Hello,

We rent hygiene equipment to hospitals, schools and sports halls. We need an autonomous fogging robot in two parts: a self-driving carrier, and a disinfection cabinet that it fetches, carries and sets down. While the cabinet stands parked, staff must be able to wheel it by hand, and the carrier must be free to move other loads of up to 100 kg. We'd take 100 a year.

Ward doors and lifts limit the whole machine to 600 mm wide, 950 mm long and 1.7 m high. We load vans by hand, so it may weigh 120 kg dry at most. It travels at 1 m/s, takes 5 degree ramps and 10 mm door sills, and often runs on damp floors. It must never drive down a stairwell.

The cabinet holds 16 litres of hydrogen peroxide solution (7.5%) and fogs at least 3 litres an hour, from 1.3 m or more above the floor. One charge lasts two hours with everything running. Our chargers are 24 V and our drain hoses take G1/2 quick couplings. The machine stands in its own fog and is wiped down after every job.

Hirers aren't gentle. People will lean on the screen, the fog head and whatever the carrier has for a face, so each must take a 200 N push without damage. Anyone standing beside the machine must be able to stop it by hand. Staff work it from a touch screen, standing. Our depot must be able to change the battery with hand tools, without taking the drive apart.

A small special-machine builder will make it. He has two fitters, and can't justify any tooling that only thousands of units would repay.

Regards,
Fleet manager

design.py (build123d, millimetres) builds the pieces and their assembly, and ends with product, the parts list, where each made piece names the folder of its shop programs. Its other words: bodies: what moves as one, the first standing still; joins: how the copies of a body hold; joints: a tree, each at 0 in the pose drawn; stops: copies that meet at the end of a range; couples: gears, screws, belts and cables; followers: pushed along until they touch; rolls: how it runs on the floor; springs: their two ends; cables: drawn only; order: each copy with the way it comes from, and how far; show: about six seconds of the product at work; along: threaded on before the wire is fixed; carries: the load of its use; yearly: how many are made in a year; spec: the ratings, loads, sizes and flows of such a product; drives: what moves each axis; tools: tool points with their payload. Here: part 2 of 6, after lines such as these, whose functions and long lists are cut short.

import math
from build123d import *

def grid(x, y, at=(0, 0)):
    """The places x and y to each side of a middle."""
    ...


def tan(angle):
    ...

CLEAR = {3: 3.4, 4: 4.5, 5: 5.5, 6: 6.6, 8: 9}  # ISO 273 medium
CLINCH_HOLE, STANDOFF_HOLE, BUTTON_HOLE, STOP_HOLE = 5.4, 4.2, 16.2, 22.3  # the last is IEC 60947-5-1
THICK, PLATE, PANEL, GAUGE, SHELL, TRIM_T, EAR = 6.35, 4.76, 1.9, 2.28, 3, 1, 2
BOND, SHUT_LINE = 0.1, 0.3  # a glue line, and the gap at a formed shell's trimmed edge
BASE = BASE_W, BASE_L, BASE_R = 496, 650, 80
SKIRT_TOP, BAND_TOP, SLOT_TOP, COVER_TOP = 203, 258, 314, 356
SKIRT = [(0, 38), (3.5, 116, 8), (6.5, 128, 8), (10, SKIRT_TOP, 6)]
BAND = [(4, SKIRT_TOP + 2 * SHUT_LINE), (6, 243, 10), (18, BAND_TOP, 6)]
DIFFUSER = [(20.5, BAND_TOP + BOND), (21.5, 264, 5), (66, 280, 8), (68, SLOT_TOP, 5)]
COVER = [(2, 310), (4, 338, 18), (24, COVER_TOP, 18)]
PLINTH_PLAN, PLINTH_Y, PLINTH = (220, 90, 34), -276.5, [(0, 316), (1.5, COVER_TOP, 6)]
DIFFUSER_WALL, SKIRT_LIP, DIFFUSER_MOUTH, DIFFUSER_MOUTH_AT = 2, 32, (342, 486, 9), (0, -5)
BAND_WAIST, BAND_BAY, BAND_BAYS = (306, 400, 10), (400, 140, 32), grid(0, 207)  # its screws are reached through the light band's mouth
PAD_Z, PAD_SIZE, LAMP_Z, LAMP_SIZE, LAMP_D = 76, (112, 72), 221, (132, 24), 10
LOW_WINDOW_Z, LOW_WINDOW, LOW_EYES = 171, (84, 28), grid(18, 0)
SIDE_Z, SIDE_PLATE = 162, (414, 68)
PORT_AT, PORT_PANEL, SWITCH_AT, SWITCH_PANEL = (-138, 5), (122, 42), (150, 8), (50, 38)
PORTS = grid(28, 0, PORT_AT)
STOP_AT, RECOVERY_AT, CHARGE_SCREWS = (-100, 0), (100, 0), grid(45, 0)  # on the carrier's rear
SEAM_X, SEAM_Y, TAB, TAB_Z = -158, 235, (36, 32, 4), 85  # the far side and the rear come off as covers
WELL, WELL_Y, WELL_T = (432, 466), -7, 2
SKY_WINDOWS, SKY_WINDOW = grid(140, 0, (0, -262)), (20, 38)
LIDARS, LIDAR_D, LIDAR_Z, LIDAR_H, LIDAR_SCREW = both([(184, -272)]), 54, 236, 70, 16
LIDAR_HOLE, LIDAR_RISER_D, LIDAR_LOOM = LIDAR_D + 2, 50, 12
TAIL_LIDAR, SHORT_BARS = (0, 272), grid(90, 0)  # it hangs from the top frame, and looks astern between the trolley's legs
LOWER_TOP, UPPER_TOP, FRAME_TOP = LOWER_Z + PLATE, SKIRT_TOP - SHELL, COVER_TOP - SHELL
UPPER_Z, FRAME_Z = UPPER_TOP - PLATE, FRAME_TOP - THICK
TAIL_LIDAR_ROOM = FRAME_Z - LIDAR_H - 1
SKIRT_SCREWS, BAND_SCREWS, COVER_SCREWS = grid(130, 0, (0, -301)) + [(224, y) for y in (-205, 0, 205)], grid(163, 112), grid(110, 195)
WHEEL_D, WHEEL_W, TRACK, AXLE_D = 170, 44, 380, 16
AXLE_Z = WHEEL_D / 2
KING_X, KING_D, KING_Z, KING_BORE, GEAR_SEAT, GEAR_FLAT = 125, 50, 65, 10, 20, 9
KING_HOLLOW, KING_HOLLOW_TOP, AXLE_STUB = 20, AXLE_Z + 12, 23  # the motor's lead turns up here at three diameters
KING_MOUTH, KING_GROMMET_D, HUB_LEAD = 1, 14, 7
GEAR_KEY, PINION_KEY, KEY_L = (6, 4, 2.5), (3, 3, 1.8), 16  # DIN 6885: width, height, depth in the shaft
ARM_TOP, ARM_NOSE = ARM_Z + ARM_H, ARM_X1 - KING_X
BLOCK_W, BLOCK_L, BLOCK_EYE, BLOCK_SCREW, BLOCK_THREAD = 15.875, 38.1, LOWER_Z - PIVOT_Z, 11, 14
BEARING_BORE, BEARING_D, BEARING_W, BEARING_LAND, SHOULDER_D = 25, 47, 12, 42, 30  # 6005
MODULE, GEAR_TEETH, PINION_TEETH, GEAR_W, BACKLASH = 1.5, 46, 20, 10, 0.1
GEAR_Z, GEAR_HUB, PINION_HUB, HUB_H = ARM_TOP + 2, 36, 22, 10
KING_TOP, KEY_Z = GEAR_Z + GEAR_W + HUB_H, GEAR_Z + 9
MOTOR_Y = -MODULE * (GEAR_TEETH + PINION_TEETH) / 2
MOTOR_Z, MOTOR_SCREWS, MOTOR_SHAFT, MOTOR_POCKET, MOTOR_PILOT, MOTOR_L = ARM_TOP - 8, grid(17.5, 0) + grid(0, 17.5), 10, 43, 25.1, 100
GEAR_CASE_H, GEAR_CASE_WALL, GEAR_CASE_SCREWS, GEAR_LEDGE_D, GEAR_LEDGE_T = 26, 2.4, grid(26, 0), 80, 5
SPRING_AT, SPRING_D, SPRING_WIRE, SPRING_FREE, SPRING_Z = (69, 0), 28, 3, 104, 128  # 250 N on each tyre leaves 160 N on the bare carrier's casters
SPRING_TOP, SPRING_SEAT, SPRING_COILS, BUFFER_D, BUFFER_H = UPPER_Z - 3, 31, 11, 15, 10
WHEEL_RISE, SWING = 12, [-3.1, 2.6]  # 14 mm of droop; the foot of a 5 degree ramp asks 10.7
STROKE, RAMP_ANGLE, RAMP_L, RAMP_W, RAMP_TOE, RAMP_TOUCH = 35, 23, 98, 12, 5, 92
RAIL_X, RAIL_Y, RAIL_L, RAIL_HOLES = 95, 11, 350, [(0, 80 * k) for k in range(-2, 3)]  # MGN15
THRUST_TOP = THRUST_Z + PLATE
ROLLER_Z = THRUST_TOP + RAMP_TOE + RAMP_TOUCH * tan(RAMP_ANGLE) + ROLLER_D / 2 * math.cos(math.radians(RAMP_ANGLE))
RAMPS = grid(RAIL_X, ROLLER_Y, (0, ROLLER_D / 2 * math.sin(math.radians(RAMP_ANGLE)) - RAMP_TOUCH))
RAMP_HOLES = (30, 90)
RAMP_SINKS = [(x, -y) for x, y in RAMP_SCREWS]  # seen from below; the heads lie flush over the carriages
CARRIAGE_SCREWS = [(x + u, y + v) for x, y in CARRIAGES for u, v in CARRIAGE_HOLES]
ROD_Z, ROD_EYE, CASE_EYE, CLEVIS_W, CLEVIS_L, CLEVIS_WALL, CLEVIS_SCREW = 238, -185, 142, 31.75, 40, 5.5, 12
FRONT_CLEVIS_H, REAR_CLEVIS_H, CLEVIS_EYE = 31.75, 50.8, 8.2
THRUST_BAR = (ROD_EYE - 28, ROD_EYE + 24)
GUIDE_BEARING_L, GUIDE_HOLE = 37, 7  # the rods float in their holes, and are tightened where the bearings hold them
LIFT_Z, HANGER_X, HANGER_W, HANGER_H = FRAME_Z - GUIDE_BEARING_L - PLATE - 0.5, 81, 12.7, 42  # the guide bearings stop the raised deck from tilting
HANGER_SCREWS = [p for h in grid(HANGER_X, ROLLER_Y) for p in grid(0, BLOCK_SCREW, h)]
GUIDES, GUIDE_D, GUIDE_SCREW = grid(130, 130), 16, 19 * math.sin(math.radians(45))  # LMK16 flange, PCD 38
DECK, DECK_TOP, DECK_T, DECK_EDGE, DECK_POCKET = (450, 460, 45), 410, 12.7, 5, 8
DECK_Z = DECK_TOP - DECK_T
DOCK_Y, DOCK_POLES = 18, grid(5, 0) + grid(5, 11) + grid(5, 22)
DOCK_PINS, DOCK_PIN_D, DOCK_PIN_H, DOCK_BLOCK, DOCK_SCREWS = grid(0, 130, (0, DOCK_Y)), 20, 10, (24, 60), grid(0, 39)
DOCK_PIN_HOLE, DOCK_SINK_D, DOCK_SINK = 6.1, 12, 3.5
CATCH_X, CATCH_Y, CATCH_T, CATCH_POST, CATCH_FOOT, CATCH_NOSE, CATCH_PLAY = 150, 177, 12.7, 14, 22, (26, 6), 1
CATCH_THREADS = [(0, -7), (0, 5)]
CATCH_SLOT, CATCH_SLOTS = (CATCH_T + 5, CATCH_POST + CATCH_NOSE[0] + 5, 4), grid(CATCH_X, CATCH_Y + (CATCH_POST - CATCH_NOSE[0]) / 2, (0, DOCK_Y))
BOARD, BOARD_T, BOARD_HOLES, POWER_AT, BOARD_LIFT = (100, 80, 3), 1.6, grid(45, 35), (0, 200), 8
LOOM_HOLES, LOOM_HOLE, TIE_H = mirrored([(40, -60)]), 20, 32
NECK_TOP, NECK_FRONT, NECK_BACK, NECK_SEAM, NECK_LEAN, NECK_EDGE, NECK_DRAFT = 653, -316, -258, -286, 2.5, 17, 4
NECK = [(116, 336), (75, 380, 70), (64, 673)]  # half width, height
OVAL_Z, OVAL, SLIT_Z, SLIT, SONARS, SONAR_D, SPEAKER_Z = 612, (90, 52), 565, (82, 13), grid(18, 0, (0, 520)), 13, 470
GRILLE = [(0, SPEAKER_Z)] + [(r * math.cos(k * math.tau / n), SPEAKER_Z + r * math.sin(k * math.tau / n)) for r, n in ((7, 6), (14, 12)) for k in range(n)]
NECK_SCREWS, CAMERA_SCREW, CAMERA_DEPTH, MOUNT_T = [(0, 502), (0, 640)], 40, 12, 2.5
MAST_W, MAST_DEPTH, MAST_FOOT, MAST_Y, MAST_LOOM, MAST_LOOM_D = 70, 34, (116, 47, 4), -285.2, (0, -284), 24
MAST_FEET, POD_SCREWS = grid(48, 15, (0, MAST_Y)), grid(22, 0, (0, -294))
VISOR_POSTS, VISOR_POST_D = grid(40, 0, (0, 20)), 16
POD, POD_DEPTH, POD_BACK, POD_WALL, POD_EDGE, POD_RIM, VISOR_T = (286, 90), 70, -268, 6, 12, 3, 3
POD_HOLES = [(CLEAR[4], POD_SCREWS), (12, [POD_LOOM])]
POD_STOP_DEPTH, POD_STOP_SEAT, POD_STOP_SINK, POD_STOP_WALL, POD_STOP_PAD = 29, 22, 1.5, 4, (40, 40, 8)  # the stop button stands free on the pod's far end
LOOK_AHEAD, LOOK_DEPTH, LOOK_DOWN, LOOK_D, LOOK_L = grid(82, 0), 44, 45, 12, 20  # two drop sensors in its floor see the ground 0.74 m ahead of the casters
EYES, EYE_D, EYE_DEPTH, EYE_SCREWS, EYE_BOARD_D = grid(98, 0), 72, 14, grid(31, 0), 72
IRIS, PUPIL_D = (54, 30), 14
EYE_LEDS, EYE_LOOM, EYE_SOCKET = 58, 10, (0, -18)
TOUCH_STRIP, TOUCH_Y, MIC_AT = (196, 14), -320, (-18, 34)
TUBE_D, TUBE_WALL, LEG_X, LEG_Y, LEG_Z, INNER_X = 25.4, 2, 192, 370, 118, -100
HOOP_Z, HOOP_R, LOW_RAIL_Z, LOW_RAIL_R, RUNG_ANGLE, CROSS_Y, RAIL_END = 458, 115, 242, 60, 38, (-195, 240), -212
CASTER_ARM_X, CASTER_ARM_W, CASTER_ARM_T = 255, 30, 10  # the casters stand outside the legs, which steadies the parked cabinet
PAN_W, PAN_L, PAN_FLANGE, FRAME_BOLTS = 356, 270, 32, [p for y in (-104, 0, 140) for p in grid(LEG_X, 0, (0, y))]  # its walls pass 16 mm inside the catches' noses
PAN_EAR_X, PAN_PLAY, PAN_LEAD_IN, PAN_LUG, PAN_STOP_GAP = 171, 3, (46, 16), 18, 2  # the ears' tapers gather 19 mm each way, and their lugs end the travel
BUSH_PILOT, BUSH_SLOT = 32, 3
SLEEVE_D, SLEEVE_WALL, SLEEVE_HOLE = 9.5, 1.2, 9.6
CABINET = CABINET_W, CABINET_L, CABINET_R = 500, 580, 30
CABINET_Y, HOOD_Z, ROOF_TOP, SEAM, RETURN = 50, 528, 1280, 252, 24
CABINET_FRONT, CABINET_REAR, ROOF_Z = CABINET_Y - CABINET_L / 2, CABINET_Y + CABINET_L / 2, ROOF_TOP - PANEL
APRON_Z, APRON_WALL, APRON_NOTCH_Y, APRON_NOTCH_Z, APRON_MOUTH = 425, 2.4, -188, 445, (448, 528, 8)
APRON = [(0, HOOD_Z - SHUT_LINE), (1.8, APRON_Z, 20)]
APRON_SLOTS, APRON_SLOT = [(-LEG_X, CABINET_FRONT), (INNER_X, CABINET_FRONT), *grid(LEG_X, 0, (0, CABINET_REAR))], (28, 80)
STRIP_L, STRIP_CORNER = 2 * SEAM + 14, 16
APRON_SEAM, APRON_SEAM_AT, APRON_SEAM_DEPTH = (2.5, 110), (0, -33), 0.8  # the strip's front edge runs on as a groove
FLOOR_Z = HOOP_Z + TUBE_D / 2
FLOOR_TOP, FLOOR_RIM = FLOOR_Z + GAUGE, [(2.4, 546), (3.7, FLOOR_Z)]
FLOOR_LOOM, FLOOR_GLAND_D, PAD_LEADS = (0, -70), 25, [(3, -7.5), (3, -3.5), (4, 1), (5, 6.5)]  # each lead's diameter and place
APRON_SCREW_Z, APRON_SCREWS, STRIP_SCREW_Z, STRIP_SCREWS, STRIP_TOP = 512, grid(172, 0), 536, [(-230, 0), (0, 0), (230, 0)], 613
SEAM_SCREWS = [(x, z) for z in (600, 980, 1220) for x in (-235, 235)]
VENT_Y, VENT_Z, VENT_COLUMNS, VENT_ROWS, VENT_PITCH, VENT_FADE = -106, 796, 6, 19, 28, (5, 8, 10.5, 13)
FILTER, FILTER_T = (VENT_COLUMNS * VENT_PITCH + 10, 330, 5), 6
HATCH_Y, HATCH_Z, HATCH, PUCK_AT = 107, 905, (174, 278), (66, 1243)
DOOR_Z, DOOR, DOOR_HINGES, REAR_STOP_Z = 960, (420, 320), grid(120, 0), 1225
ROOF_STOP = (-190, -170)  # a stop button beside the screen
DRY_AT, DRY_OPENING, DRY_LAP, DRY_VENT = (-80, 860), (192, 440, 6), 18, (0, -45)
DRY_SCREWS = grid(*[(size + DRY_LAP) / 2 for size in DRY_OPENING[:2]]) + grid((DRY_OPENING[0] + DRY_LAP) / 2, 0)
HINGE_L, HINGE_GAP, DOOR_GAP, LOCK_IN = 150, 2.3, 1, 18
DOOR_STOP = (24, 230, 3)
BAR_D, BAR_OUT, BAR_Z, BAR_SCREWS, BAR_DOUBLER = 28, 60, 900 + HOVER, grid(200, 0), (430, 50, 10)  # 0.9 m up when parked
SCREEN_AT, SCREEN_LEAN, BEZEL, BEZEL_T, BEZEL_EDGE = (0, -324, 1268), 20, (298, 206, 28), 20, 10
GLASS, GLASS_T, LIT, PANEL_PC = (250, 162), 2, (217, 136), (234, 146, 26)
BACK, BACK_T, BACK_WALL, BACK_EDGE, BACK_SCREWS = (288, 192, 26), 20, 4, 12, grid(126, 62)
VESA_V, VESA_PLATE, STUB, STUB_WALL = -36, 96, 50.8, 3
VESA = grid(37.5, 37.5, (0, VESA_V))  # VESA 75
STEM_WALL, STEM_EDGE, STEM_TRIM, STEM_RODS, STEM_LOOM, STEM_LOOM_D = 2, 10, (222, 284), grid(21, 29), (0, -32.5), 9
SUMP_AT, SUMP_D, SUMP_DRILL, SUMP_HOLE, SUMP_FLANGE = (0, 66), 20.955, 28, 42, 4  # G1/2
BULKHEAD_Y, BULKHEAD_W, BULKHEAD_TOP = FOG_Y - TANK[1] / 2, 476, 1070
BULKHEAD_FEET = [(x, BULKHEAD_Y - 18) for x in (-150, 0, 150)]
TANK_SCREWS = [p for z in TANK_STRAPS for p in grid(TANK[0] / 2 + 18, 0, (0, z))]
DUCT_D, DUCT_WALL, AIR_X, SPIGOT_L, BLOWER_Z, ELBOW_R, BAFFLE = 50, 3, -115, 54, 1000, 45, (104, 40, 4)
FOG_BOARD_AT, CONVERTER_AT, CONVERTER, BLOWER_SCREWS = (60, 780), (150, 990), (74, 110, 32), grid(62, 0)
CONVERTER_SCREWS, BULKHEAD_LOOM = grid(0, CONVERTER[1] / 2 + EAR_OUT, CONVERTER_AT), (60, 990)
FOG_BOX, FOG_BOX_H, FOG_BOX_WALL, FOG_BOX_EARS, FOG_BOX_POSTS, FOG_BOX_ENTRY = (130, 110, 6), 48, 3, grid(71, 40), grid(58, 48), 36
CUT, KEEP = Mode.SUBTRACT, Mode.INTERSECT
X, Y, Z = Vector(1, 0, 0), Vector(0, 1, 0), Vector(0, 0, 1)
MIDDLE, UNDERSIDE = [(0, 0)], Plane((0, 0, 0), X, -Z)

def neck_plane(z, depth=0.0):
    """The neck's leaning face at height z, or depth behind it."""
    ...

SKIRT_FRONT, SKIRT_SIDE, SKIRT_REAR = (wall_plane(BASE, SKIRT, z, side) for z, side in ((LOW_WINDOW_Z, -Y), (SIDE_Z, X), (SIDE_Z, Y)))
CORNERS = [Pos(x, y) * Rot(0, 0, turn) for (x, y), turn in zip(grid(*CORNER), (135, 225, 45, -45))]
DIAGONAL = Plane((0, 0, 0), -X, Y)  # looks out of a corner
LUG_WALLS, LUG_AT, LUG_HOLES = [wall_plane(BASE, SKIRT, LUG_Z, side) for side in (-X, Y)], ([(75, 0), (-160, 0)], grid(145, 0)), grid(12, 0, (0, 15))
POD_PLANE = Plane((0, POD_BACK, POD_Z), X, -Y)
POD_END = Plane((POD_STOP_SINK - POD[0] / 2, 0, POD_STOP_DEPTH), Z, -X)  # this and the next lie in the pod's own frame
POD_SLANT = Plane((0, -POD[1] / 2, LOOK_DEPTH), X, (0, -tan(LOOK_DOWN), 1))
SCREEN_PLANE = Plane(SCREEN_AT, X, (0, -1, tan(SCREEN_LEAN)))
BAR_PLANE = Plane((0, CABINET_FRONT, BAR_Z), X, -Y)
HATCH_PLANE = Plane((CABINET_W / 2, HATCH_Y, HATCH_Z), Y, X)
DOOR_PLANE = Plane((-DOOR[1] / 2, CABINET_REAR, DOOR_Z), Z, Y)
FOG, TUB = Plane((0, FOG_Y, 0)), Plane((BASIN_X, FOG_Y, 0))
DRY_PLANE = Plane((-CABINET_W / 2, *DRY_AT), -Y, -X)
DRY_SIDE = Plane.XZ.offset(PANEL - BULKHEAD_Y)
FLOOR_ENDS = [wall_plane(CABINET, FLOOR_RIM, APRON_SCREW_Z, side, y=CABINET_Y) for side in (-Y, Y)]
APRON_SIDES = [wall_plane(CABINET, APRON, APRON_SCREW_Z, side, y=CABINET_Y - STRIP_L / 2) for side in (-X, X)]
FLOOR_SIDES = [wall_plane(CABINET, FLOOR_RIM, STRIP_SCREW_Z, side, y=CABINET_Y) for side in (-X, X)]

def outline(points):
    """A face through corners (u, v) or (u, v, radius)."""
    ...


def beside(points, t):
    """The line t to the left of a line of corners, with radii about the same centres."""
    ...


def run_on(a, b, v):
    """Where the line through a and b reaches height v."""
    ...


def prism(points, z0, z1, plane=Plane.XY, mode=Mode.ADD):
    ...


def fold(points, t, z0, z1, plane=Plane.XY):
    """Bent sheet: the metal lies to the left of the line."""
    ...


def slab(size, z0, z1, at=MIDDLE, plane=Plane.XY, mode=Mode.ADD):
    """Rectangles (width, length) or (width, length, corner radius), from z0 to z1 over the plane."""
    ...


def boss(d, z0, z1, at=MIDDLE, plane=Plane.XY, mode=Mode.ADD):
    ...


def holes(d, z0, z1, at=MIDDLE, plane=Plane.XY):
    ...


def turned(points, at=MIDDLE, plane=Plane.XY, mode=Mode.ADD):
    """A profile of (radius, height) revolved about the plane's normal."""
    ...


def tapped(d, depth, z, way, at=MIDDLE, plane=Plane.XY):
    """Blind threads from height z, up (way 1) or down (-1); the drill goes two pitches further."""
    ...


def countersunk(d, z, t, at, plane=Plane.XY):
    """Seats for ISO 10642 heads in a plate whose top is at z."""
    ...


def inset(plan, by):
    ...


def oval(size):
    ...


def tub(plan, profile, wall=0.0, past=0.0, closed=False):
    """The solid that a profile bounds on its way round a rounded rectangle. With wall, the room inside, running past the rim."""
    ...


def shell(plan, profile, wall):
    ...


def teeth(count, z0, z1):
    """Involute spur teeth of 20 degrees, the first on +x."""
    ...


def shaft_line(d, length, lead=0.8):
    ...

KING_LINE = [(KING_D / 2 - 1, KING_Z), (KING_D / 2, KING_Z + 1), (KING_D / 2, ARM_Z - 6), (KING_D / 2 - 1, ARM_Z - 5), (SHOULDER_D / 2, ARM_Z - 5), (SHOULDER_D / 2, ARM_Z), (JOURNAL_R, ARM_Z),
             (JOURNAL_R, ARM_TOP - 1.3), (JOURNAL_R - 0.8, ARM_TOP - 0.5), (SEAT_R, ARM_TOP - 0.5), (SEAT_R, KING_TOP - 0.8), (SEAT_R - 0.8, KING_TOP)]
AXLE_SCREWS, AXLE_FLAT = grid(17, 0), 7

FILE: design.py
def keyseat(d, key, z):
    slab(oval((key[0], KEY_L)), d / 2 - key[2], d, [(0, z)], Plane.YZ, CUT)


def keyway_top(d, key):
    return d / 2 - key[2] + key[1] + 0.2


def make_kingpin():
    with BuildPart() as pin:
        bore, hollow = KING_BORE / 2, KING_HOLLOW / 2  # the motor's cable runs up the bore
        turned([(hollow, KING_Z), *KING_LINE, (bore + KING_MOUTH, KING_TOP), (bore, KING_TOP - KING_MOUTH), (bore, KING_HOLLOW_TOP + (hollow - bore) * tan(31)), (hollow, KING_HOLLOW_TOP)])
        keyseat(GEAR_SEAT, GEAR_KEY, KEY_Z)
        slab((4, GEAR_SEAT), KING_TOP - HUB_H, KING_TOP, [(-GEAR_FLAT - 2, 0)], mode=CUT)
        holes(AXLE_D, -KING_D, KING_D, [(0, AXLE_Z)], Plane.YZ)
        holes(8, KING_Z, AXLE_Z, AXLE_SCREWS)
    return pin.part


def gear(count, hub, bore, key, screw, collar=0):
    with BuildPart() as wheel:
        teeth(count, 0, GEAR_W)
        boss(hub, GEAR_W, GEAR_W + HUB_H)
        if collar:
            boss(SHOULDER_D, -collar, 0)  # bears on the inner ring
        turned([(0, -collar), (bore / 2 + 0.5, -collar), (bore / 2, 0.5 - collar), (bore / 2, GEAR_W + HUB_H), (0, GEAR_W + HUB_H)], mode=CUT)
        slab((keyway_top(bore, key), key[0]), -collar, GEAR_W + HUB_H, [(keyway_top(bore, key) / 2, 0)], mode=CUT)
        holes(screw, -hub, 0, [(0, GEAR_W + HUB_H / 2)], Plane.YZ)
    return wheel.part


def make_steering_gear():
    return gear(GEAR_TEETH, GEAR_HUB, GEAR_SEAT, GEAR_KEY, 6, GEAR_Z - ARM_TOP)


def make_steering_pinion():
    return gear(PINION_TEETH, PINION_HUB, MOTOR_SHAFT, PINION_KEY, 5)


def make_gear_case():
    """About the pinion's axis; the angle sensor lies on top, under the same two screws."""
    axes, top = [(0, -MOTOR_Y), (0, 0)], GEAR_CASE_H
    rooms = [(MODULE * (count + 2) + 3, [at]) for count, at in zip((GEAR_TEETH, PINION_TEETH), axes)]
    with BuildPart() as case:
        slab((62, 12, 4), 0, top)
        for d, at in rooms:
            boss(d + 2 * GEAR_CASE_WALL, 0, top, at)
        for d, at in rooms:
            holes(d, 0, top - GEAR_CASE_WALL, at)
        holes(KING_GROMMET_D + 1, 0, top, axes[:1])
        holes(MOTOR_SHAFT, 0, top)
        holes(CLEAR[3], 0, top, GEAR_CASE_SCREWS)
    return case.part


def make_wheel_spring():
    with BuildPart() as spring:
        boss(SPRING_D, 0, SPRING_TOP - SPRING_Z)
        holes(SPRING_D - 2 * SPRING_WIRE, 0, SPRING_TOP - SPRING_Z)
    return spring.part


SPRING_POST_L = round(UPPER_Z - SPRING_Z - BUFFER_H - WHEEL_RISE)
SPRING_POST_LINE = [(15, 0), (15, UPPER_Z - SPRING_TOP), (10, UPPER_Z - SPRING_TOP), (10, 9), (7, 12), (7, SPRING_POST_L - 1), (6, SPRING_POST_L)]  # slim where the spring leans with the arm


def make_spring_post():
    with BuildPart() as post:
        turned([(0, 0), *SPRING_POST_LINE, (0, SPRING_POST_L)])
        tapped(6, BLOCK_THREAD, 0, 1)
        tapped(4, 8, SPRING_POST_L, -1)
    return post.part


# Lift but for the deck

def make_thrust_plate():
    near, far, (front, bar) = RAIL_X - 19, RAIL_X + 19, THRUST_BAR
    rear = RAMPS[-1][1] + RAMP_L
    half = [(far, front, 10), (far, rear, 5), (near, rear, 5), (near, bar, 12)]
    with BuildPart() as plate:
        prism(half + [(-x, y, r) for x, y, r in half[::-1]], 0, PLATE)
        holes(CLEAR[3], 0, PLATE, CARRIAGE_SCREWS)
        holes(CLEAR[5], 0, PLATE, grid(0, CLEVIS_SCREW, (0, ROD_EYE)))
        countersunk(5, 0, PLATE, RAMP_SINKS, UNDERSIDE)
    return plate.part


def make_ramp(stock=0.0):
    with BuildPart() as ramp:
        prism([(0, 0), (RAMP_L, 0), (RAMP_L, RAMP_TOE + stock + RAMP_L * tan(RAMP_ANGLE)), (0, RAMP_TOE + stock)], -RAMP_W / 2, RAMP_W / 2, Plane.YZ)
        tapped(5, 9, 0, 1, [(0, v) for v in RAMP_HOLES])
    return ramp.part


def clevis(height, eye):
    with BuildPart() as fork:
        slab((CLEVIS_L, CLEVIS_W), 0, height)
        slab((CLEVIS_L, CLEVIS_W - 2 * CLEVIS_WALL), CLEVIS_WALL, height, mode=CUT)
        holes(CLEVIS_EYE, -CLEVIS_W, CLEVIS_W, [(0, eye)], Plane.XZ)
        holes(5, 0, CLEVIS_WALL, grid(CLEVIS_SCREW, 0))
    return fork.part


def make_front_clevis():
    return clevis(FRONT_CLEVIS_H, ROD_Z - THRUST_TOP)


def make_rear_clevis():
    return clevis(REAR_CLEVIS_H, ROD_Z - UPPER_TOP)


def make_roller_hanger():
    with BuildPart() as block:
        slab((HANGER_W, BLOCK_L), -HANGER_H, 0)
        holes(8, -HANGER_W, HANGER_W, [(0, ROLLER_Z - LIFT_Z)], Plane.YZ)
        tapped(6, BLOCK_THREAD, 0, -1, grid(0, BLOCK_SCREW))
    return block.part


def make_lift_frame():
    with BuildPart() as plate:
        slab((290, 290, 15), 0, PLATE)
        slab((110, 220, 15), 0, PLATE, mode=CUT)
        holes(CLEAR[6], 0, PLATE, HANGER_SCREWS)
        holes(GUIDE_HOLE, 0, PLATE, GUIDES)
    return plate.part


GUIDE_L = DECK_Z - LIFT_Z - PLATE
GUIDE_LINE = shaft_line(GUIDE_D - 0.1, GUIDE_L)


def make_guide_rod():
    with BuildPart() as rod:
        turned([(0, 0), *GUIDE_LINE, (0, GUIDE_L)])
        tapped(6, 15, 0, 1)
        tapped(6, 15, GUIDE_L, -1)
    return rod.part


def make_deck():
    with BuildPart() as deck:
        slab(DECK, 0, DECK_T)
        fillet(deck.edges().group_by(Axis.Z)[-1], DECK_EDGE)
        for size, at in (((92, 92), (68, 68)), ((62, 92), (178, 68)), ((92, 66), (68, 180)), ((44, 62), (185, 178))):
            slab((*size, 14), 0, DECK_POCKET, grid(*at), mode=CUT)
        slab((*inset(DOCK_BLOCK, -0.5), 4), 0, DECK_T, mode=CUT)
        slab(CATCH_SLOT, 0, DECK_T, CATCH_SLOTS, mode=CUT)
        holes(GUIDE_HOLE, 0, DECK_T, GUIDES)
        holes(DOCK_SINK_D, DECK_T - DOCK_SINK, DECK_T, GUIDES)
        holes(DOCK_PIN_HOLE, 0, DECK_T, DOCK_PINS)
        holes(DOCK_SINK_D, 0, DOCK_SINK, DOCK_PINS)
        holes(4, 0, DECK_T, DOCK_SCREWS)
    return deck.part


def make_catch():
    (reach, nose), under = CATCH_NOSE, DECK_TOP + GAUGE + CATCH_PLAY - FRAME_TOP
    with BuildPart() as catch:
        prism([(-CATCH_POST, 0), (reach, 0), (reach, CATCH_FOOT, 3), (0, CATCH_FOOT, 3), (0, under, 2), (reach, under, 1), (reach, under + nose, 3), (-CATCH_POST, under + nose, 5)], -CATCH_T / 2, CATCH_T / 2, Plane.YZ)
        tapped(6, 12, 0, 1, CATCH_THREADS)
    return catch.part


DOCK_PIN_LINE = [(DOCK_PIN_D / 2 - 0.3, 0), (DOCK_PIN_D / 2, 0.3), (DOCK_PIN_D / 2, DOCK_PIN_H / 2), (4, DOCK_PIN_H)]  # with the bush's mouth it gathers 8 mm each way


def make_docking_pin():
    with BuildPart() as pin:
        turned([(3, 0), *DOCK_PIN_LINE, (3, DOCK_PIN_H)])
    return pin.part


# Carrier's skin

def skirt_part(x0, x1, y0, y1, bores):
    """What lies between the seams of the skirt; each part is formed on its own tool."""
    with BuildPart() as skirt:
        shell(BASE, SKIRT, SHELL)
        slab(inset(BASE, SKIRT_LIP), UPPER_TOP - 1, SKIRT_TOP, mode=CUT)
        holes(LIDAR_HOLE, UPPER_TOP - 1, SKIRT_TOP, LIDARS)
        slab(inset((x1 - x0, y1 - y0), SHUT_LINE), 0, SKIRT_TOP + 1, [((x0 + x1) / 2, (y0 + y1) / 2)], mode=KEEP)
        for plane, d, at in bores:
            holes(d, -SHELL - 1, 1, at, plane)
    return skirt.part


def make_skirt():
    return skirt_part(SEAM_X, BASE_W, -BASE_L, SEAM_Y, SKIRT_HOLES)


def make_side_cover():  # the battery slides out behind it
    return skirt_part(-BASE_W, SEAM_X, -BASE_L, SEAM_Y, SIDE_COVER_HOLES)


def make_rear_cover():
    return skirt_part(-BASE_W, BASE_W, SEAM_Y, BASE_L, REAR_COVER_HOLES)


def make_seam_tab():
    return pane(TAB, SHELL)


SKIRT_HOLES = [(SKIRT_FRONT, 14, LOW_EYES), (SKIRT_SIDE, 16.5, PORTS), (SKIRT_SIDE, 22.5, [SWITCH_AT]), (Plane.XY.offset(SKIRT_TOP), 5, SKIRT_SCREWS)]
SIDE_COVER_HOLES = [(LUG_WALLS[0], 5, LUG_AT[0])]
REAR_COVER_HOLES = [(SKIRT_REAR, 22.5, [STOP_AT]), (SKIRT_REAR, 16.5, [RECOVERY_AT]), (SKIRT_REAR, 14, MIDDLE), (SKIRT_REAR, CLEAR[4], CHARGE_SCREWS), (LUG_WALLS[1], 5, LUG_AT[1])]
LAMP_PLANES = [Plane(corner * DIAGONAL.location * Pos(0, LAMP_Z, BASE_R - BAND[0][0] - 1)) for corner in CORNERS]


def make_black_band():
    with BuildPart() as band:
        shell(BASE, BAND, SHELL)
        slab(BAND_WAIST, BAND_TOP - SHELL - 1, BAND_TOP, mode=CUT)
        slab(BAND_BAY, BAND_TOP - SHELL - 1, BAND_TOP, BAND_BAYS, mode=CUT)
        holes(LIDAR_HOLE, BAND_TOP - SHELL - 1, BAND_TOP, LIDARS)
        holes(5, BAND_TOP - SHELL - 1, BAND_TOP, BAND_SCREWS)
        for plane in LAMP_PLANES:
            holes(LAMP_D, -6, 3, plane=plane)
    return band.part


def make_light_band():
    with BuildPart() as band:
        shell(BASE, DIFFUSER, DIFFUSER_WALL)
        slab(DIFFUSER_MOUTH, SLOT_TOP - DIFFUSER_WALL - 1, SLOT_TOP, [DIFFUSER_MOUTH_AT], mode=CUT)
        holes(LIDAR_HOLE, BAND_TOP, SLOT_TOP, LIDARS)
        holes(LIDAR_HOLE, TAIL_LIDAR_ROOM, SLOT_TOP, [TAIL_LIDAR])
    return band.part


def cover_body(wall=0.0, past=0.0):
    with BuildPart() as body:
        add(tub(BASE, COVER, wall, past))
        add(Pos(0, PLINTH_Y) * tub(PLINTH_PLAN, PLINTH, wall))
    return body.part


def make_top_cover():
    with BuildPart() as cover:
        add(cover_body())
        add(cover_body(SHELL, 1), mode=CUT)
        slab((340, 350, 10), FRAME_TOP - 1, COVER_TOP, mode=CUT)
        slab(CATCH_SLOT, FRAME_TOP - 1, COVER_TOP, CATCH_SLOTS, mode=CUT)
        slab(inset(MAST_FOOT, -1.5), FRAME_TOP - 1, COVER_TOP, [(0, MAST_Y)], mode=CUT)
        slab(oval(inset(SKY_WINDOW, -0.3)), FRAME_TOP - 1, COVER_TOP, SKY_WINDOWS, mode=CUT)
        holes(5, FRAME_TOP - 1, COVER_TOP, COVER_SCREWS)
    return cover.part


def pane(size, t, d=0, at=MIDDLE):
    with BuildPart() as sheet:
        slab(size, 0, t)
        if d:
            holes(d, 0, t, at)
    return sheet.part


def make_well_plate():
    with BuildPart() as plate:
        slab((*WELL, 20), 0, WELL_T, [(0, WELL_Y)])
        holes(GUIDE_D + 2, 0, WELL_T, GUIDES)
        slab((34, 110, 8), 0, WELL_T, [(0, 4)], mode=CUT)
        slab(CATCH_SLOT, 0, WELL_T, CATCH_SLOTS, mode=CUT)
        holes(CLEAR[4], 0, WELL_T, COVER_SCREWS)
    return plate.part


def make_side_plate():
    with BuildPart() as plate:
        slab((*SIDE_PLATE, 8), 0, TRIM_T)
        slab(inset((*PORT_PANEL, 4), -0.3), 0, TRIM_T, [PORT_AT], mode=CUT)
        slab(inset((*SWITCH_PANEL, 4), -0.3), 0, TRIM_T, [SWITCH_AT], mode=CUT)
    return plate.part


def make_port_panel():
    return pane((*PORT_PANEL, 4), TRIM_T, BUTTON_HOLE, [(u - PORT_AT[0], 0) for u, _ in PORTS])


def make_switch_panel():
    return pane((*SWITCH_PANEL, 4), TRIM_T, STOP_HOLE)


def make_low_window():
    return pane(oval(LOW_WINDOW), VISOR_T)


def make_sky_window():
    return pane(oval(SKY_WINDOW), VISOR_T)


def corner_body(profile, z, out):
    """One corner of a shell round height z, grown by out, about that corner's axis."""
    return Rot(0, 0, 45) * Pos(-BASE_R, -BASE_R) * tub((4 * BASE_R, 4 * BASE_R, BASE_R), [run_on(*profile[:2], z + v) for v in (-60, 60)], -out)


def corner_patch(profile, z, size, t):
    with BuildPart() as patch:
        add(corner_body(profile, z, t))
        add(corner_body(profile, z, BOND), mode=CUT)
        slab((*size, 0.45 * size[1]), 20, 2 * BASE_R, [(0, z)], DIAGONAL, KEEP)
    return patch.part


def make_corner_pad():
    return corner_patch(SKIRT, PAD_Z, PAD_SIZE, 2.5)


def make_turn_lamp():
    return corner_patch(BAND, LAMP_Z, LAMP_SIZE, 2)


# Neck and eye pod

def neck_body(front, wall=0.0, past=0.0):
    """One half of the neck from its seam outward, running on beyond its foot and its top."""
    way = -1 if front else 1
    half = beside(NECK, wall - past * tan(NECK_DRAFT))
    face = neck_plane(COVER_TOP, wall) if front else Plane((0, NECK_BACK - wall, 0), X, Y)
    seam = Plane.XZ.offset(way * past - NECK_SEAM) * outline(half + [(-x, *rest) for x, *rest in half[::-1]])
    with BuildPart() as body:
        extrude(seam if seam.normal_at().Y * way > 0 else -seam, 70, taper=NECK_DRAFT)
        split(bisect_by=face, keep=Keep.BOTTOM)
        crown = body.faces().filter_by(lambda f: f.normal_at().dot(face.z_dir) > 0.99)[0]
        fillet([e for e in crown.edges() if abs(e.center().X) > 1], NECK_EDGE - wall)
    return body.part


def neck_shell(front):
    add(neck_body(front))
    add(neck_body(front, SHELL, 1), mode=CUT)
    slab((300, 100), COVER_TOP + SHUT_LINE, NECK_TOP - SHUT_LINE, [(0, NECK_SEAM + (50 + SHUT_LINE / 2) * (-1 if front else 1))], mode=KEEP)


def make_neck_front():
    with BuildPart() as neck:
        neck_shell(True)
        through = (-NECK_SEAM, -NECK_SEAM + 60)
        slab(oval(OVAL), *through, [(0, OVAL_Z)], Plane.XZ, CUT)
        slab(oval(SLIT), *through, [(0, SLIT_Z)], Plane.XZ, CUT)
        holes(SONAR_D, *through, SONARS, Plane.XZ)
        holes(2, *through, GRILLE, Plane.XZ)
    return neck.part


def make_neck_rear():
    with BuildPart() as neck:
        neck_shell(False)
        holes(4, -NECK_BACK - 1, -NECK_SEAM, NECK_SCREWS, Plane.XZ)
    return neck.part


def make_neck_post():
    web, r, x = NECK_BACK - SHELL, 2 * GAUGE, MAST_W / 2
    with BuildPart() as post:
        fold([(x, web - MAST_DEPTH), (x, web, r), (-x, web, r), (-x, web - MAST_DEPTH)], GAUGE, FRAME_TOP + THICK, NECK_TOP - PLATE)
        holes(4, -web - 1, -web + 4, NECK_SCREWS, Plane.XZ)
    return post.part


def mast_end(size, t, d, screws):
    with BuildPart() as plate:
        slab(size, 0, t, [(0, MAST_Y)])
        holes(CLEAR[d], 0, t, screws)
        holes(MAST_LOOM_D, 0, t, [MAST_LOOM])
    return plate.part


def make_neck_foot():
    return mast_end(MAST_FOOT, THICK, 5, MAST_FEET)


def make_neck_cap():
    return mast_end((MAST_W + 10, *MAST_FOOT[1:]), PLATE, 4, POD_SCREWS)


MOUNT_PLANE = neck_plane(SLIT_Z, SHELL)
OVAL_V = OVAL_Z - SLIT_Z
CAMERA_SCREWS = grid(CAMERA_SCREW, 0) + grid(CAMERA_SCREW, 0, (0, OVAL_V))


def make_sensor_mount():
    level = Plane(MOUNT_PLANE.location.inverse() * Plane.XZ.location)
    web = -NECK_BACK + SHELL + GAUGE
    with BuildPart() as mount:
        boss(9, web, web + 70, NECK_SCREWS, level)
        split(bisect_by=Plane.XY.offset(-1), keep=Keep.BOTTOM)
        prism([(46, 82, 8), (-46, 82, 8), (-46, -14, 8), (-22, -118, 12), (22, -118, 12), (46, -14, 8)], -MOUNT_T, 0)
        boss(8, -MOUNT_T - CAMERA_DEPTH, -MOUNT_T, CAMERA_SCREWS)
        holes(2.3, -MOUNT_T - CAMERA_DEPTH, -MOUNT_T - 2, CAMERA_SCREWS)
        holes(2.8, web, web + 14, NECK_SCREWS, level)
        slab((66, 9, 3), -MOUNT_T, 0, mode=CUT)
        slab((60, 30, 10), -MOUNT_T, 0, [(0, OVAL_V)], mode=CUT)
        holes(SONAR_D + 1, web, web + 70, SONARS, level)
        holes(30, -MOUNT_T, 0, [(0, SPEAKER_Z - SLIT_Z)])
    return mount.part


def make_oval_window():
    return pane(oval(inset(OVAL, 0.4)), VISOR_T)


def make_slit_window():
    return pane(oval(inset(SLIT, 0.4)), VISOR_T)


POD_FLOOR = Plane(POD_PLANE.location.inverse() * Pos(0, 0, NECK_TOP))
POD_STOP_PAD_AT = (POD_END.origin.X + POD_STOP_WALL + POD_STOP_PAD[0] / 2, 0)


def make_eye_pod():
    with BuildPart() as pod:
        slab(oval(POD), 0, POD_DEPTH)
        fillet(pod.edges().group_by(Axis.Z)[0], POD_EDGE)
        slab(oval(inset(POD, POD_WALL)), POD_WALL, POD_DEPTH, mode=CUT)
        slab(POD_STOP_PAD, POD_WALL, POD_DEPTH, [POD_STOP_PAD_AT], mode=CUT)  # a flat for the stop button's nut
        slab(oval(inset(POD, POD_RIM)), POD_DEPTH - VISOR_T, POD_DEPTH, mode=CUT)
        for d, at in POD_HOLES:
            holes(d, -1, POD_WALL + 1, at, POD_FLOOR)
        holes(CLEAR[4], 0, POD_WALL, VISOR_POSTS)
        holes(POD_STOP_SEAT, 0, POD_STOP_SINK + 1, plane=POD_END)
        holes(BUTTON_HOLE, -POD_STOP_WALL, 0, plane=POD_END)
        holes(LOOK_D, -LOOK_L, LOOK_D, LOOK_AHEAD, POD_SLANT)
        holes(4, 0, POD[0], [MIC_AT], Plane.YZ)
    return pod.part


def make_visor():
    return pane(oval(inset(POD, POD_RIM + 0.25)), VISOR_T, EYE_D + 0.5, EYES)


VISOR_POST_L = POD_DEPTH - POD_WALL - VISOR_T


def make_visor_post():
    with BuildPart() as post:
        boss(VISOR_POST_D, 0, VISOR_POST_L)
        tapped(4, 12, 0, 1)
    return post.part


def make_touch_strip():
    return pane(oval(TOUCH_STRIP), TRIM_T)


def make_eye_ring():
    r, face, top = EYE_D / 2, VISOR_T, VISOR_T + TRIM_T
    outer, inner, pupil = IRIS[0] / 2 + 0.25, IRIS[1] / 2 - 0.25, PUPIL_D / 2 + 0.25
    with BuildPart() as ring:
        turned([(0, face), (pupil, face), (pupil, top), (inner, top), (inner, face), (outer, face), (outer, top), (r, top),
                (r, 0), (r + 2.5, 0), (r + 2.5, -2), (r, -2), (r, -EYE_DEPTH), (r - 1.5, -EYE_DEPTH), (r - 1.5, 1), (0, 1)])
        boss(8, -EYE_DEPTH, 1, EYE_SCREWS)
        holes(2.4, -EYE_DEPTH, 10 - EYE_DEPTH, EYE_SCREWS)
    return ring.part


def make_eye_mask():  # dims the light between the two rings
    return pipe(IRIS[0], (IRIS[0] - IRIS[1]) / 2, TRIM_T)


def make_pupil():
    with BuildPart() as pupil:
        boss(PUPIL_D, 0, TRIM_T)
    return pupil.part

def make_eye_board():
    with BuildPart() as board:
        boss(EYE_BOARD_D, 0, BOARD_T)
        holes(3.2, 0, BOARD_T, EYE_SCREWS)
        holes(EYE_LOOM, 0, BOARD_T)
    return board.part


def make_power_board():
    return pane(BOARD, BOARD_T, 3.2, BOARD_HOLES)


def make_fog_board():
    return pane(BOARD, BOARD_T, 3.2, BOARD_HOLES)


# Trolley

LONG_HOOP = [(-LEG_X, -LEG_Y, LEG_Z), (-LEG_X, -LEG_Y, HOOP_Z), (-LEG_X, LEG_Y, HOOP_Z), (-LEG_X, LEG_Y, LEG_Z)]
REAR_HOOP = [(LEG_X, LEG_Y, LEG_Z), (LEG_X, LEG_Y, HOOP_Z), (LEG_X, RAIL_END, HOOP_Z)]
NOTCH = 5  # a notched end stops this far short of the axis that it meets
INNER_HOOP = [(INNER_X, -LEG_Y, LOW_RAIL_Z + NOTCH), (INNER_X, -LEG_Y, HOOP_Z), (INNER_X, CROSS_Y[0] - NOTCH, HOOP_Z)]
LOW_RAIL = [(LEG_X, -LEG_Y, LEG_Z), (LEG_X, -LEG_Y, LOW_RAIL_Z), (NOTCH - LEG_X, -LEG_Y, LOW_RAIL_Z)]
NOTCH_D = 25.5
RUNG_PLACE = Pos((INNER_X - LEG_X) / 2, HOOP_R - LEG_Y, HOOP_Z - HOOP_R) * Rot(90 - RUNG_ANGLE, 0, 0) * Pos(0, 0, HOOP_R)


def bent_tube(points, radius):
    with BuildLine() as path:
        FilletPolyline(*points, radius=radius)
    with BuildSketch(Plane(points[0], z_dir=Vector(points[1]) - Vector(points[0]))) as ring:
        Circle(TUBE_D / 2)
        Circle(TUBE_D / 2 - TUBE_WALL, mode=CUT)
    sweep(ring.sketch, path.wire())


def make_long_hoop():
    with BuildPart() as hoop:
        bent_tube(LONG_HOOP, HOOP_R)
        holes(SLEEVE_HOLE, HOOP_Z - TUBE_D, HOOP_Z + TUBE_D, FRAME_BOLTS)
    return hoop.part


def make_rear_hoop():
    with BuildPart() as hoop:
        bent_tube(REAR_HOOP, HOOP_R)
        holes(SLEEVE_HOLE, HOOP_Z - TUBE_D, HOOP_Z + TUBE_D, FRAME_BOLTS)
    return hoop.part


def make_inner_hoop():
    with BuildPart() as hoop:
        bent_tube(INNER_HOOP, HOOP_R)
        holes(NOTCH_D, -LEG_X, 0, [(-LEG_Y, LOW_RAIL_Z), (CROSS_Y[0], HOOP_Z)], Plane.YZ)
    return hoop.part


def make_low_rail():
    with BuildPart() as rail:
        bent_tube(LOW_RAIL, LOW_RAIL_R)
        holes(NOTCH_D, LEG_Z, HOOP_Z, [(-LEG_X, -LEG_Y)])
    return rail.part


def notched_tube(span):
    with BuildPart() as tube:
        boss(TUBE_D, NOTCH - span / 2, span / 2 - NOTCH, plane=Plane.YZ)
        holes(TUBE_D - 2 * TUBE_WALL, -span, span, plane=Plane.YZ)
        holes(NOTCH_D, -TUBE_D, TUBE_D, grid(span / 2, 0), Plane.XZ)
    return tube.part


def make_cross_tube():
    return notched_tube(2 * LEG_X)


def make_bolt_sleeve():  # keeps the frame bolts from crushing the tube
    return pipe(SLEEVE_D, SLEEVE_WALL, TUBE_D)


def make_rung():
    return notched_tube(LEG_X + INNER_X)


def make_caster_arm():  # closes a leg, and sets its caster further out
    reach = CASTER_ARM_X - LEG_X
    with BuildPart() as arm:
        slab(oval((reach + CASTER_ARM_W, CASTER_ARM_W)), -CASTER_ARM_T, 0, [(reach / 2, 0)])
        holes(10, -CASTER_ARM_T, 0, [(reach, 0)])
    return arm.part


def make_docking_pan():
    rise = HOOP_Z - TUBE_D / 2 - GAUGE - DECK_TOP
    x, r, side, stop = PAN_W / 2, 2.5, CATCH_Y - PAN_PLAY, -CATCH_X - CATCH_T / 2 - PAN_STOP_GAP
    ear = [(-PAN_EAR_X, side + PAN_LUG, 3), (stop, side + PAN_LUG, 3), (stop, side, 1), (PAN_EAR_X - PAN_LEAD_IN[0], side, 20), (PAN_EAR_X, side - PAN_LEAD_IN[1], 3)]
    with BuildPart() as pan:
        fold([(-x - PAN_FLANGE, rise), (-x, rise, r), (-x, 0, r + GAUGE), (x, 0, r + GAUGE), (x, rise, r), (x + PAN_FLANGE, rise)], GAUGE, -DOCK_Y - PAN_L / 2, -DOCK_Y + PAN_L / 2, Plane.XZ)
        prism([(u, DOCK_Y + way * v, radius) for way in (1, -1) for u, v, radius in ear[::way]], 0, GAUGE)
        slab((*inset(DOCK_BLOCK, -0.5), 4), 0, GAUGE, mode=CUT)
        holes(BUSH_PILOT + 0.3, 0, GAUGE, DOCK_PINS)
        countersunk(3, 0, GAUGE, DOCK_SCREWS, UNDERSIDE)
        holes(7, rise, rise + GAUGE, FRAME_BOLTS)
    return pan.part


DOCK_BUSH_LINE = [(BUSH_PILOT / 2, 0.2), (BUSH_PILOT / 2, GAUGE), (20, GAUGE), (20, 9.5), (19.5, 10)]
DOCK_BUSH_BORE = [(DOCK_PIN_D / 2 + 2.25, 0.2), (DOCK_PIN_D / 2 + 0.25, 2.2), (DOCK_PIN_D / 2 + 0.25, 10)]


def make_docking_bush():
    with BuildPart() as bush:
        turned([*DOCK_BUSH_LINE, *DOCK_BUSH_BORE[::-1]])
    return bush.part


def make_slotted_bush():  # takes up the error in the pins' pitch
    side = [(0, DOCK_BUSH_BORE[0][1]), *DOCK_BUSH_BORE, (0, DOCK_BUSH_BORE[-1][1])]
    with BuildPart() as bush:
        turned([side[0], *DOCK_BUSH_LINE, side[-1]])
        turned(side, grid(0, BUSH_SLOT / 2), mode=CUT)
        prism(DOCK_BUSH_BORE + [(-r, z) for r, z in DOCK_BUSH_BORE[::-1]], -BUSH_SLOT / 2, BUSH_SLOT / 2, Plane.XZ, CUT)
    return bush.part


# Cabinet

def make_apron():
    with BuildPart() as apron:
        add(Pos(0, CABINET_Y) * tub(CABINET, APRON))
        add(Pos(0, CABINET_Y) * tub(CABINET, APRON, APRON_WALL, 1), mode=CUT)
        slab(APRON_MOUTH, APRON_Z, APRON_NOTCH_Z, [(0, CABINET_Y)], mode=CUT)
        slab((CABINET_W, CABINET_L), APRON_Z, APRON_NOTCH_Z, [(0, APRON_NOTCH_Y + CABINET_L / 2)], mode=CUT)
        slab(APRON_SLOT, APRON_Z, FLOOR_Z + 1, APRON_SLOTS, mode=CUT)
        for plane in FLOOR_ENDS:
            holes(5, -1, 5, APRON_SCREWS, plane)
        for plane in APRON_SIDES:
            slab(APRON_SEAM, -APRON_SEAM_DEPTH, 1, [APRON_SEAM_AT], plane, CUT)
    return apron.part


def make_cabinet_floor():
    (top_in, top), (foot_in, foot) = FLOOR_RIM
    rim = lambda half, mid: [(mid - half + top_in, top), (mid - half + foot_in, foot, 2 * GAUGE), (mid + half - foot_in, foot, 2 * GAUGE), (mid + half - top_in, top)]
    with BuildPart() as floor:
        fold(rim(CABINET_W / 2, 0), GAUGE, -CABINET_Y - SEAM + 10, -CABINET_Y + SEAM - 10, Plane.XZ)
        fold(rim(CABINET_L / 2, CABINET_Y), GAUGE, -215, 215, Plane.YZ)
        for planes, at in ((FLOOR_ENDS, APRON_SCREWS), (FLOOR_SIDES, STRIP_SCREWS)):
            for plane in planes:
                holes(CLINCH_HOLE, -GAUGE - 1, 1, at, plane)
        holes(7, FLOOR_Z, FLOOR_TOP, FRAME_BOLTS)
        holes(CLINCH_HOLE, FLOOR_Z, FLOOR_TOP, BULKHEAD_FEET)
        holes(FLOOR_GLAND_D + 0.3, FLOOR_Z, FLOOR_TOP, [FLOOR_LOOM])
        holes(SUMP_HOLE, FLOOR_Z, FLOOR_TOP, [SUMP_AT], FOG)
    return floor.part


def end_panel(way):
    """The front (-1) or rear (1) wall, with its rolled corners and the returns that the sides are screwed to."""
    x, r = CABINET_W / 2, 2 * PANEL
    half = [(x - RETURN, SEAM), (x, SEAM, r), (x, CABINET_L / 2, CABINET_R)]
    line = half + [(-u, *rest) for u, *rest in half[::-1]]
    fold([(way * u, CABINET_Y + way * v, *rest) for u, v, *rest in line], PANEL, HOOD_Z, ROOF_Z)
    seam = -CABINET_Y - way * SEAM
    holes(CLINCH_HOLE, seam - 3, seam + 3, SEAM_SCREWS, Plane.XZ)


def doorway(size, plane):
    height = size[1] + HINGE_GAP + DOOR_GAP
    slab((size[0] + 2 * DOOR_GAP, height, 5), -PANEL - 1, 1, [(0, height / 2 - HINGE_GAP)], plane, CUT)


VESA_PLANE = SCREEN_PLANE.offset(-BEZEL_T - BACK_T - THICK)
STUB_Z = VESA_PLANE.from_local_coords((0, VESA_V)).Z
STUB_FOOT = Plane((0, CABINET_FRONT, STUB_Z - VESA_V), X, -Y)  # the screen is built on the bench, and screwed on from inside the hood


def make_front_panel():
    with BuildPart() as panel:
        end_panel(-1)
        holes(LOOM_HOLE, -CABINET_FRONT - 3, -CABINET_FRONT + 1, [(0, STUB_Z)], Plane.XZ)
        holes(5, -PANEL, 0, VESA, STUB_FOOT)
        holes(CLEAR[8], -PANEL, 0, BAR_SCREWS, BAR_PLANE)
    return panel.part


def make_rear_panel():
    with BuildPart() as panel:
        end_panel(1)
        doorway(DOOR, DOOR_PLANE)
        holes(STOP_HOLE, -CABINET_REAR - 1, -CABINET_REAR + 3, [(0, REAR_STOP_Z)], Plane.XZ)
    return panel.part


def side_panel(way):
    x, r = CABINET_W / 2, 2 * PANEL
    line = [(x - RETURN, -SEAM), (x, -SEAM, r), (x, SEAM, r), (x - RETURN, SEAM)]
    fold([(way * u, CABINET_Y + way * v, *rest) for u, v, *rest in line], PANEL, HOOD_Z, ROOF_Z - 0.3)
    holes(5, -CABINET_L, CABINET_L, SEAM_SCREWS, Plane.XZ)
    holes(5, -CABINET_W, CABINET_W, [(CABINET_Y + u, STRIP_SCREW_Z) for u, _ in STRIP_SCREWS], Plane.YZ)


def vent(plane, u, v):
    """A lattice of triangles that fades at its top and bottom."""
    with BuildSketch(plane) as lattice:
        for row in range(VENT_ROWS):
            size = VENT_FADE[min(row, VENT_ROWS - 1 - row, len(VENT_FADE) - 1)]
            for turn in (0, 1):
                with Locations(*[(u + (k - VENT_COLUMNS / 2 + (1 + turn) / 3) * VENT_PITCH, v + (row - VENT_ROWS // 2) * VENT_PITCH * tan(30)) for k in range((row + turn) % 2, VENT_COLUMNS, 2)]):
                    RegularPolygon(size, 3, rotation=180 * turn)
    extrude(lattice.sketch, PANEL + 1, both=True, mode=CUT)


def make_hatch_side():
    with BuildPart() as panel:
        side_panel(1)
        vent(Plane.YZ.offset(CABINET_W / 2), VENT_Y, VENT_Z)
        doorway(HATCH, HATCH_PLANE)
        holes(BUTTON_HOLE, 0, CABINET_W, [PUCK_AT], Plane.YZ)
    return panel.part


def make_plain_side():
    with BuildPart() as panel:
        side_panel(-1)
        slab(DRY_OPENING, -PANEL, 0, plane=DRY_PLANE, mode=CUT)
        holes(CLINCH_HOLE, -PANEL, 0, DRY_SCREWS, DRY_PLANE)
    return panel.part


def make_dry_bay_cover():  # opens the way to filters, blower, converter and fog board
    with BuildPart() as cover:
        slab((*inset(DRY_OPENING[:2], -DRY_LAP), 8), 0, PANEL)
        holes(5, 0, PANEL, DRY_SCREWS)
        vent(Plane.XY, *DRY_VENT)
    return cover.part


def make_side_strip():
    u, top = STRIP_L / 2, STRIP_TOP - HOOD_Z
    with BuildPart() as strip:
        prism([(-u, 0, 2), (u, 0, 2), (u, top, STRIP_CORNER), (-u, top, STRIP_CORNER)], 0, GAUGE)
        holes(CLEAR[4], 0, GAUGE, [(u, STRIP_SCREW_Z - HOOD_Z) for u, _ in STRIP_SCREWS])
    return strip.part


def stem_holes(z0, z1, plane=Plane.XY, rods=CLEAR[6]):
    holes(DUCT_D + 2, z0, z1, MIDDLE, plane)
    holes(rods, z0, z1, STEM_RODS, plane)
    holes(STEM_LOOM_D, z0, z1, [STEM_LOOM], plane)


def make_roof():
    with BuildPart() as roof:
        slab(CABINET, 0, PANEL, [(0, CABINET_Y)])
        stem_holes(0, PANEL, FOG)
        holes(STOP_HOLE, 0, PANEL, [ROOF_STOP])
    return roof.part


def make_roof_doubler():  # carries a push on the head to the walls
    with BuildPart() as plate:
        slab((470, 130, 10), 0, PLATE)
        stem_holes(0, PLATE)
    return plate.part


def make_bar_doubler():  # carries a push on the bar to the corners
    return pane(BAR_DOUBLER, PLATE, CLEAR[8], BAR_SCREWS)


def make_screen_doubler():  # carries a push on the screen to the roof and the corners
    with BuildPart() as plate:
        slab((430, 104, 10), 0, PLATE, [(0, VESA_V)])
        holes(LOOM_HOLE, 0, PLATE, [(0, VESA_V)])
        holes(5, 0, PLATE, VESA)
    return plate.part


def door(size):
    with BuildPart() as leaf:
        slab((size[0], size[1] - HINGE_GAP, 4), -PANEL, 0, [(0, (size[1] + HINGE_GAP) / 2)])
        holes(BUTTON_HOLE, -PANEL, 0, [(0, size[1] - LOCK_IN)])
    return leaf.part


def make_hatch():
    return door(HATCH)


def make_rear_door():
    return door(DOOR)


def make_door_stop():  # the door shuts against it, and the lock's cam holds it there
    return pane(DOOR_STOP, PANEL)


def make_air_filter():
    return pane(FILTER, FILTER_T)


BULKHEAD_NUTS = TANK_SCREWS + CONVERTER_SCREWS + [(AIR_X + u, BLOWER_Z) for u, _ in BLOWER_SCREWS]
FOG_BOX_SCREWS = [(FOG_BOARD_AT[0] + u, FOG_BOARD_AT[1] + v) for u, v in FOG_BOX_EARS]


def make_bulkhead():  # carries the tank, and keeps splashes off the electrics
    x, y, r = BULKHEAD_W / 2, BULKHEAD_Y, 2 * PANEL
    with BuildPart() as wall:
        fold([(x, y - 20), (x, y, r), (-x, y, r), (-x, y - 20)], PANEL, FLOOR_TOP + 10, BULKHEAD_TOP)
        fold([(y - 30, FLOOR_TOP), (y, FLOOR_TOP, r), (y, BULKHEAD_TOP)], PANEL, 10 - x, x - 10, Plane.YZ)
        holes(5, FLOOR_TOP, FLOOR_TOP + PANEL, BULKHEAD_FEET)
        holes(CLINCH_HOLE, -PANEL, 0, BULKHEAD_NUTS, DRY_SIDE)
        holes(STANDOFF_HOLE, -PANEL, 0, FOG_BOX_SCREWS, DRY_SIDE)
        holes(DUCT_D + 2, -PANEL, 0, [(AIR_X, BLOWER_Z)], DRY_SIDE)
        holes(LOOM_HOLE, -PANEL, 0, [BULKHEAD_LOOM], DRY_SIDE)
    return wall.part


# Screen, about the middle of its glass

def make_screen_bezel():
    with BuildPart() as bezel:
        slab(BEZEL, -BEZEL_T, 0)
        fillet(bezel.edges().group_by(Axis.Z)[-1], BEZEL_EDGE)
        slab((*inset(PANEL_PC[:2], -1), 6), -BEZEL_T, 0, mode=CUT)
        slab((*inset(GLASS, -1), 7), -GLASS_T, 0, mode=CUT)
        tapped(4, 11.5, -BEZEL_T, 1, BACK_SCREWS)
    return bezel.part


def make_screen_back():
    back = -BEZEL_T - BACK_T
    with BuildPart() as case:
        slab(BACK, back, -BEZEL_T)
        fillet(case.edges().group_by(Axis.Z)[0], BACK_EDGE)
        slab((PANEL_PC[0] + 4, BACK[1] - 20, 12), back + BACK_WALL, -BEZEL_T, mode=CUT)
        holes(CLEAR[4], back, -BEZEL_T, BACK_SCREWS + VESA)
        holes(LOOM_HOLE, back, -BEZEL_T, [(0, VESA_V)])
    return case.part


def make_screen_plate():
    with BuildPart() as plate:
        slab((VESA_PLATE, VESA_PLATE, 8), 0, THICK, [(0, VESA_V)])
        holes(4, 0, THICK, VESA)
        holes(LOOM_HOLE, 0, THICK, [(0, VESA_V)])
    return plate.part


def make_screen_stub():
    with BuildPart() as stub:
        slab((STUB, STUB), THICK, 100, [(0, VESA_V)], STUB_FOOT)
        slab(inset((STUB, STUB), STUB_WALL), THICK, 100, [(0, VESA_V)], STUB_FOOT, CUT)
        split(bisect_by=VESA_PLANE, keep=Keep.BOTTOM)
    return stub.part
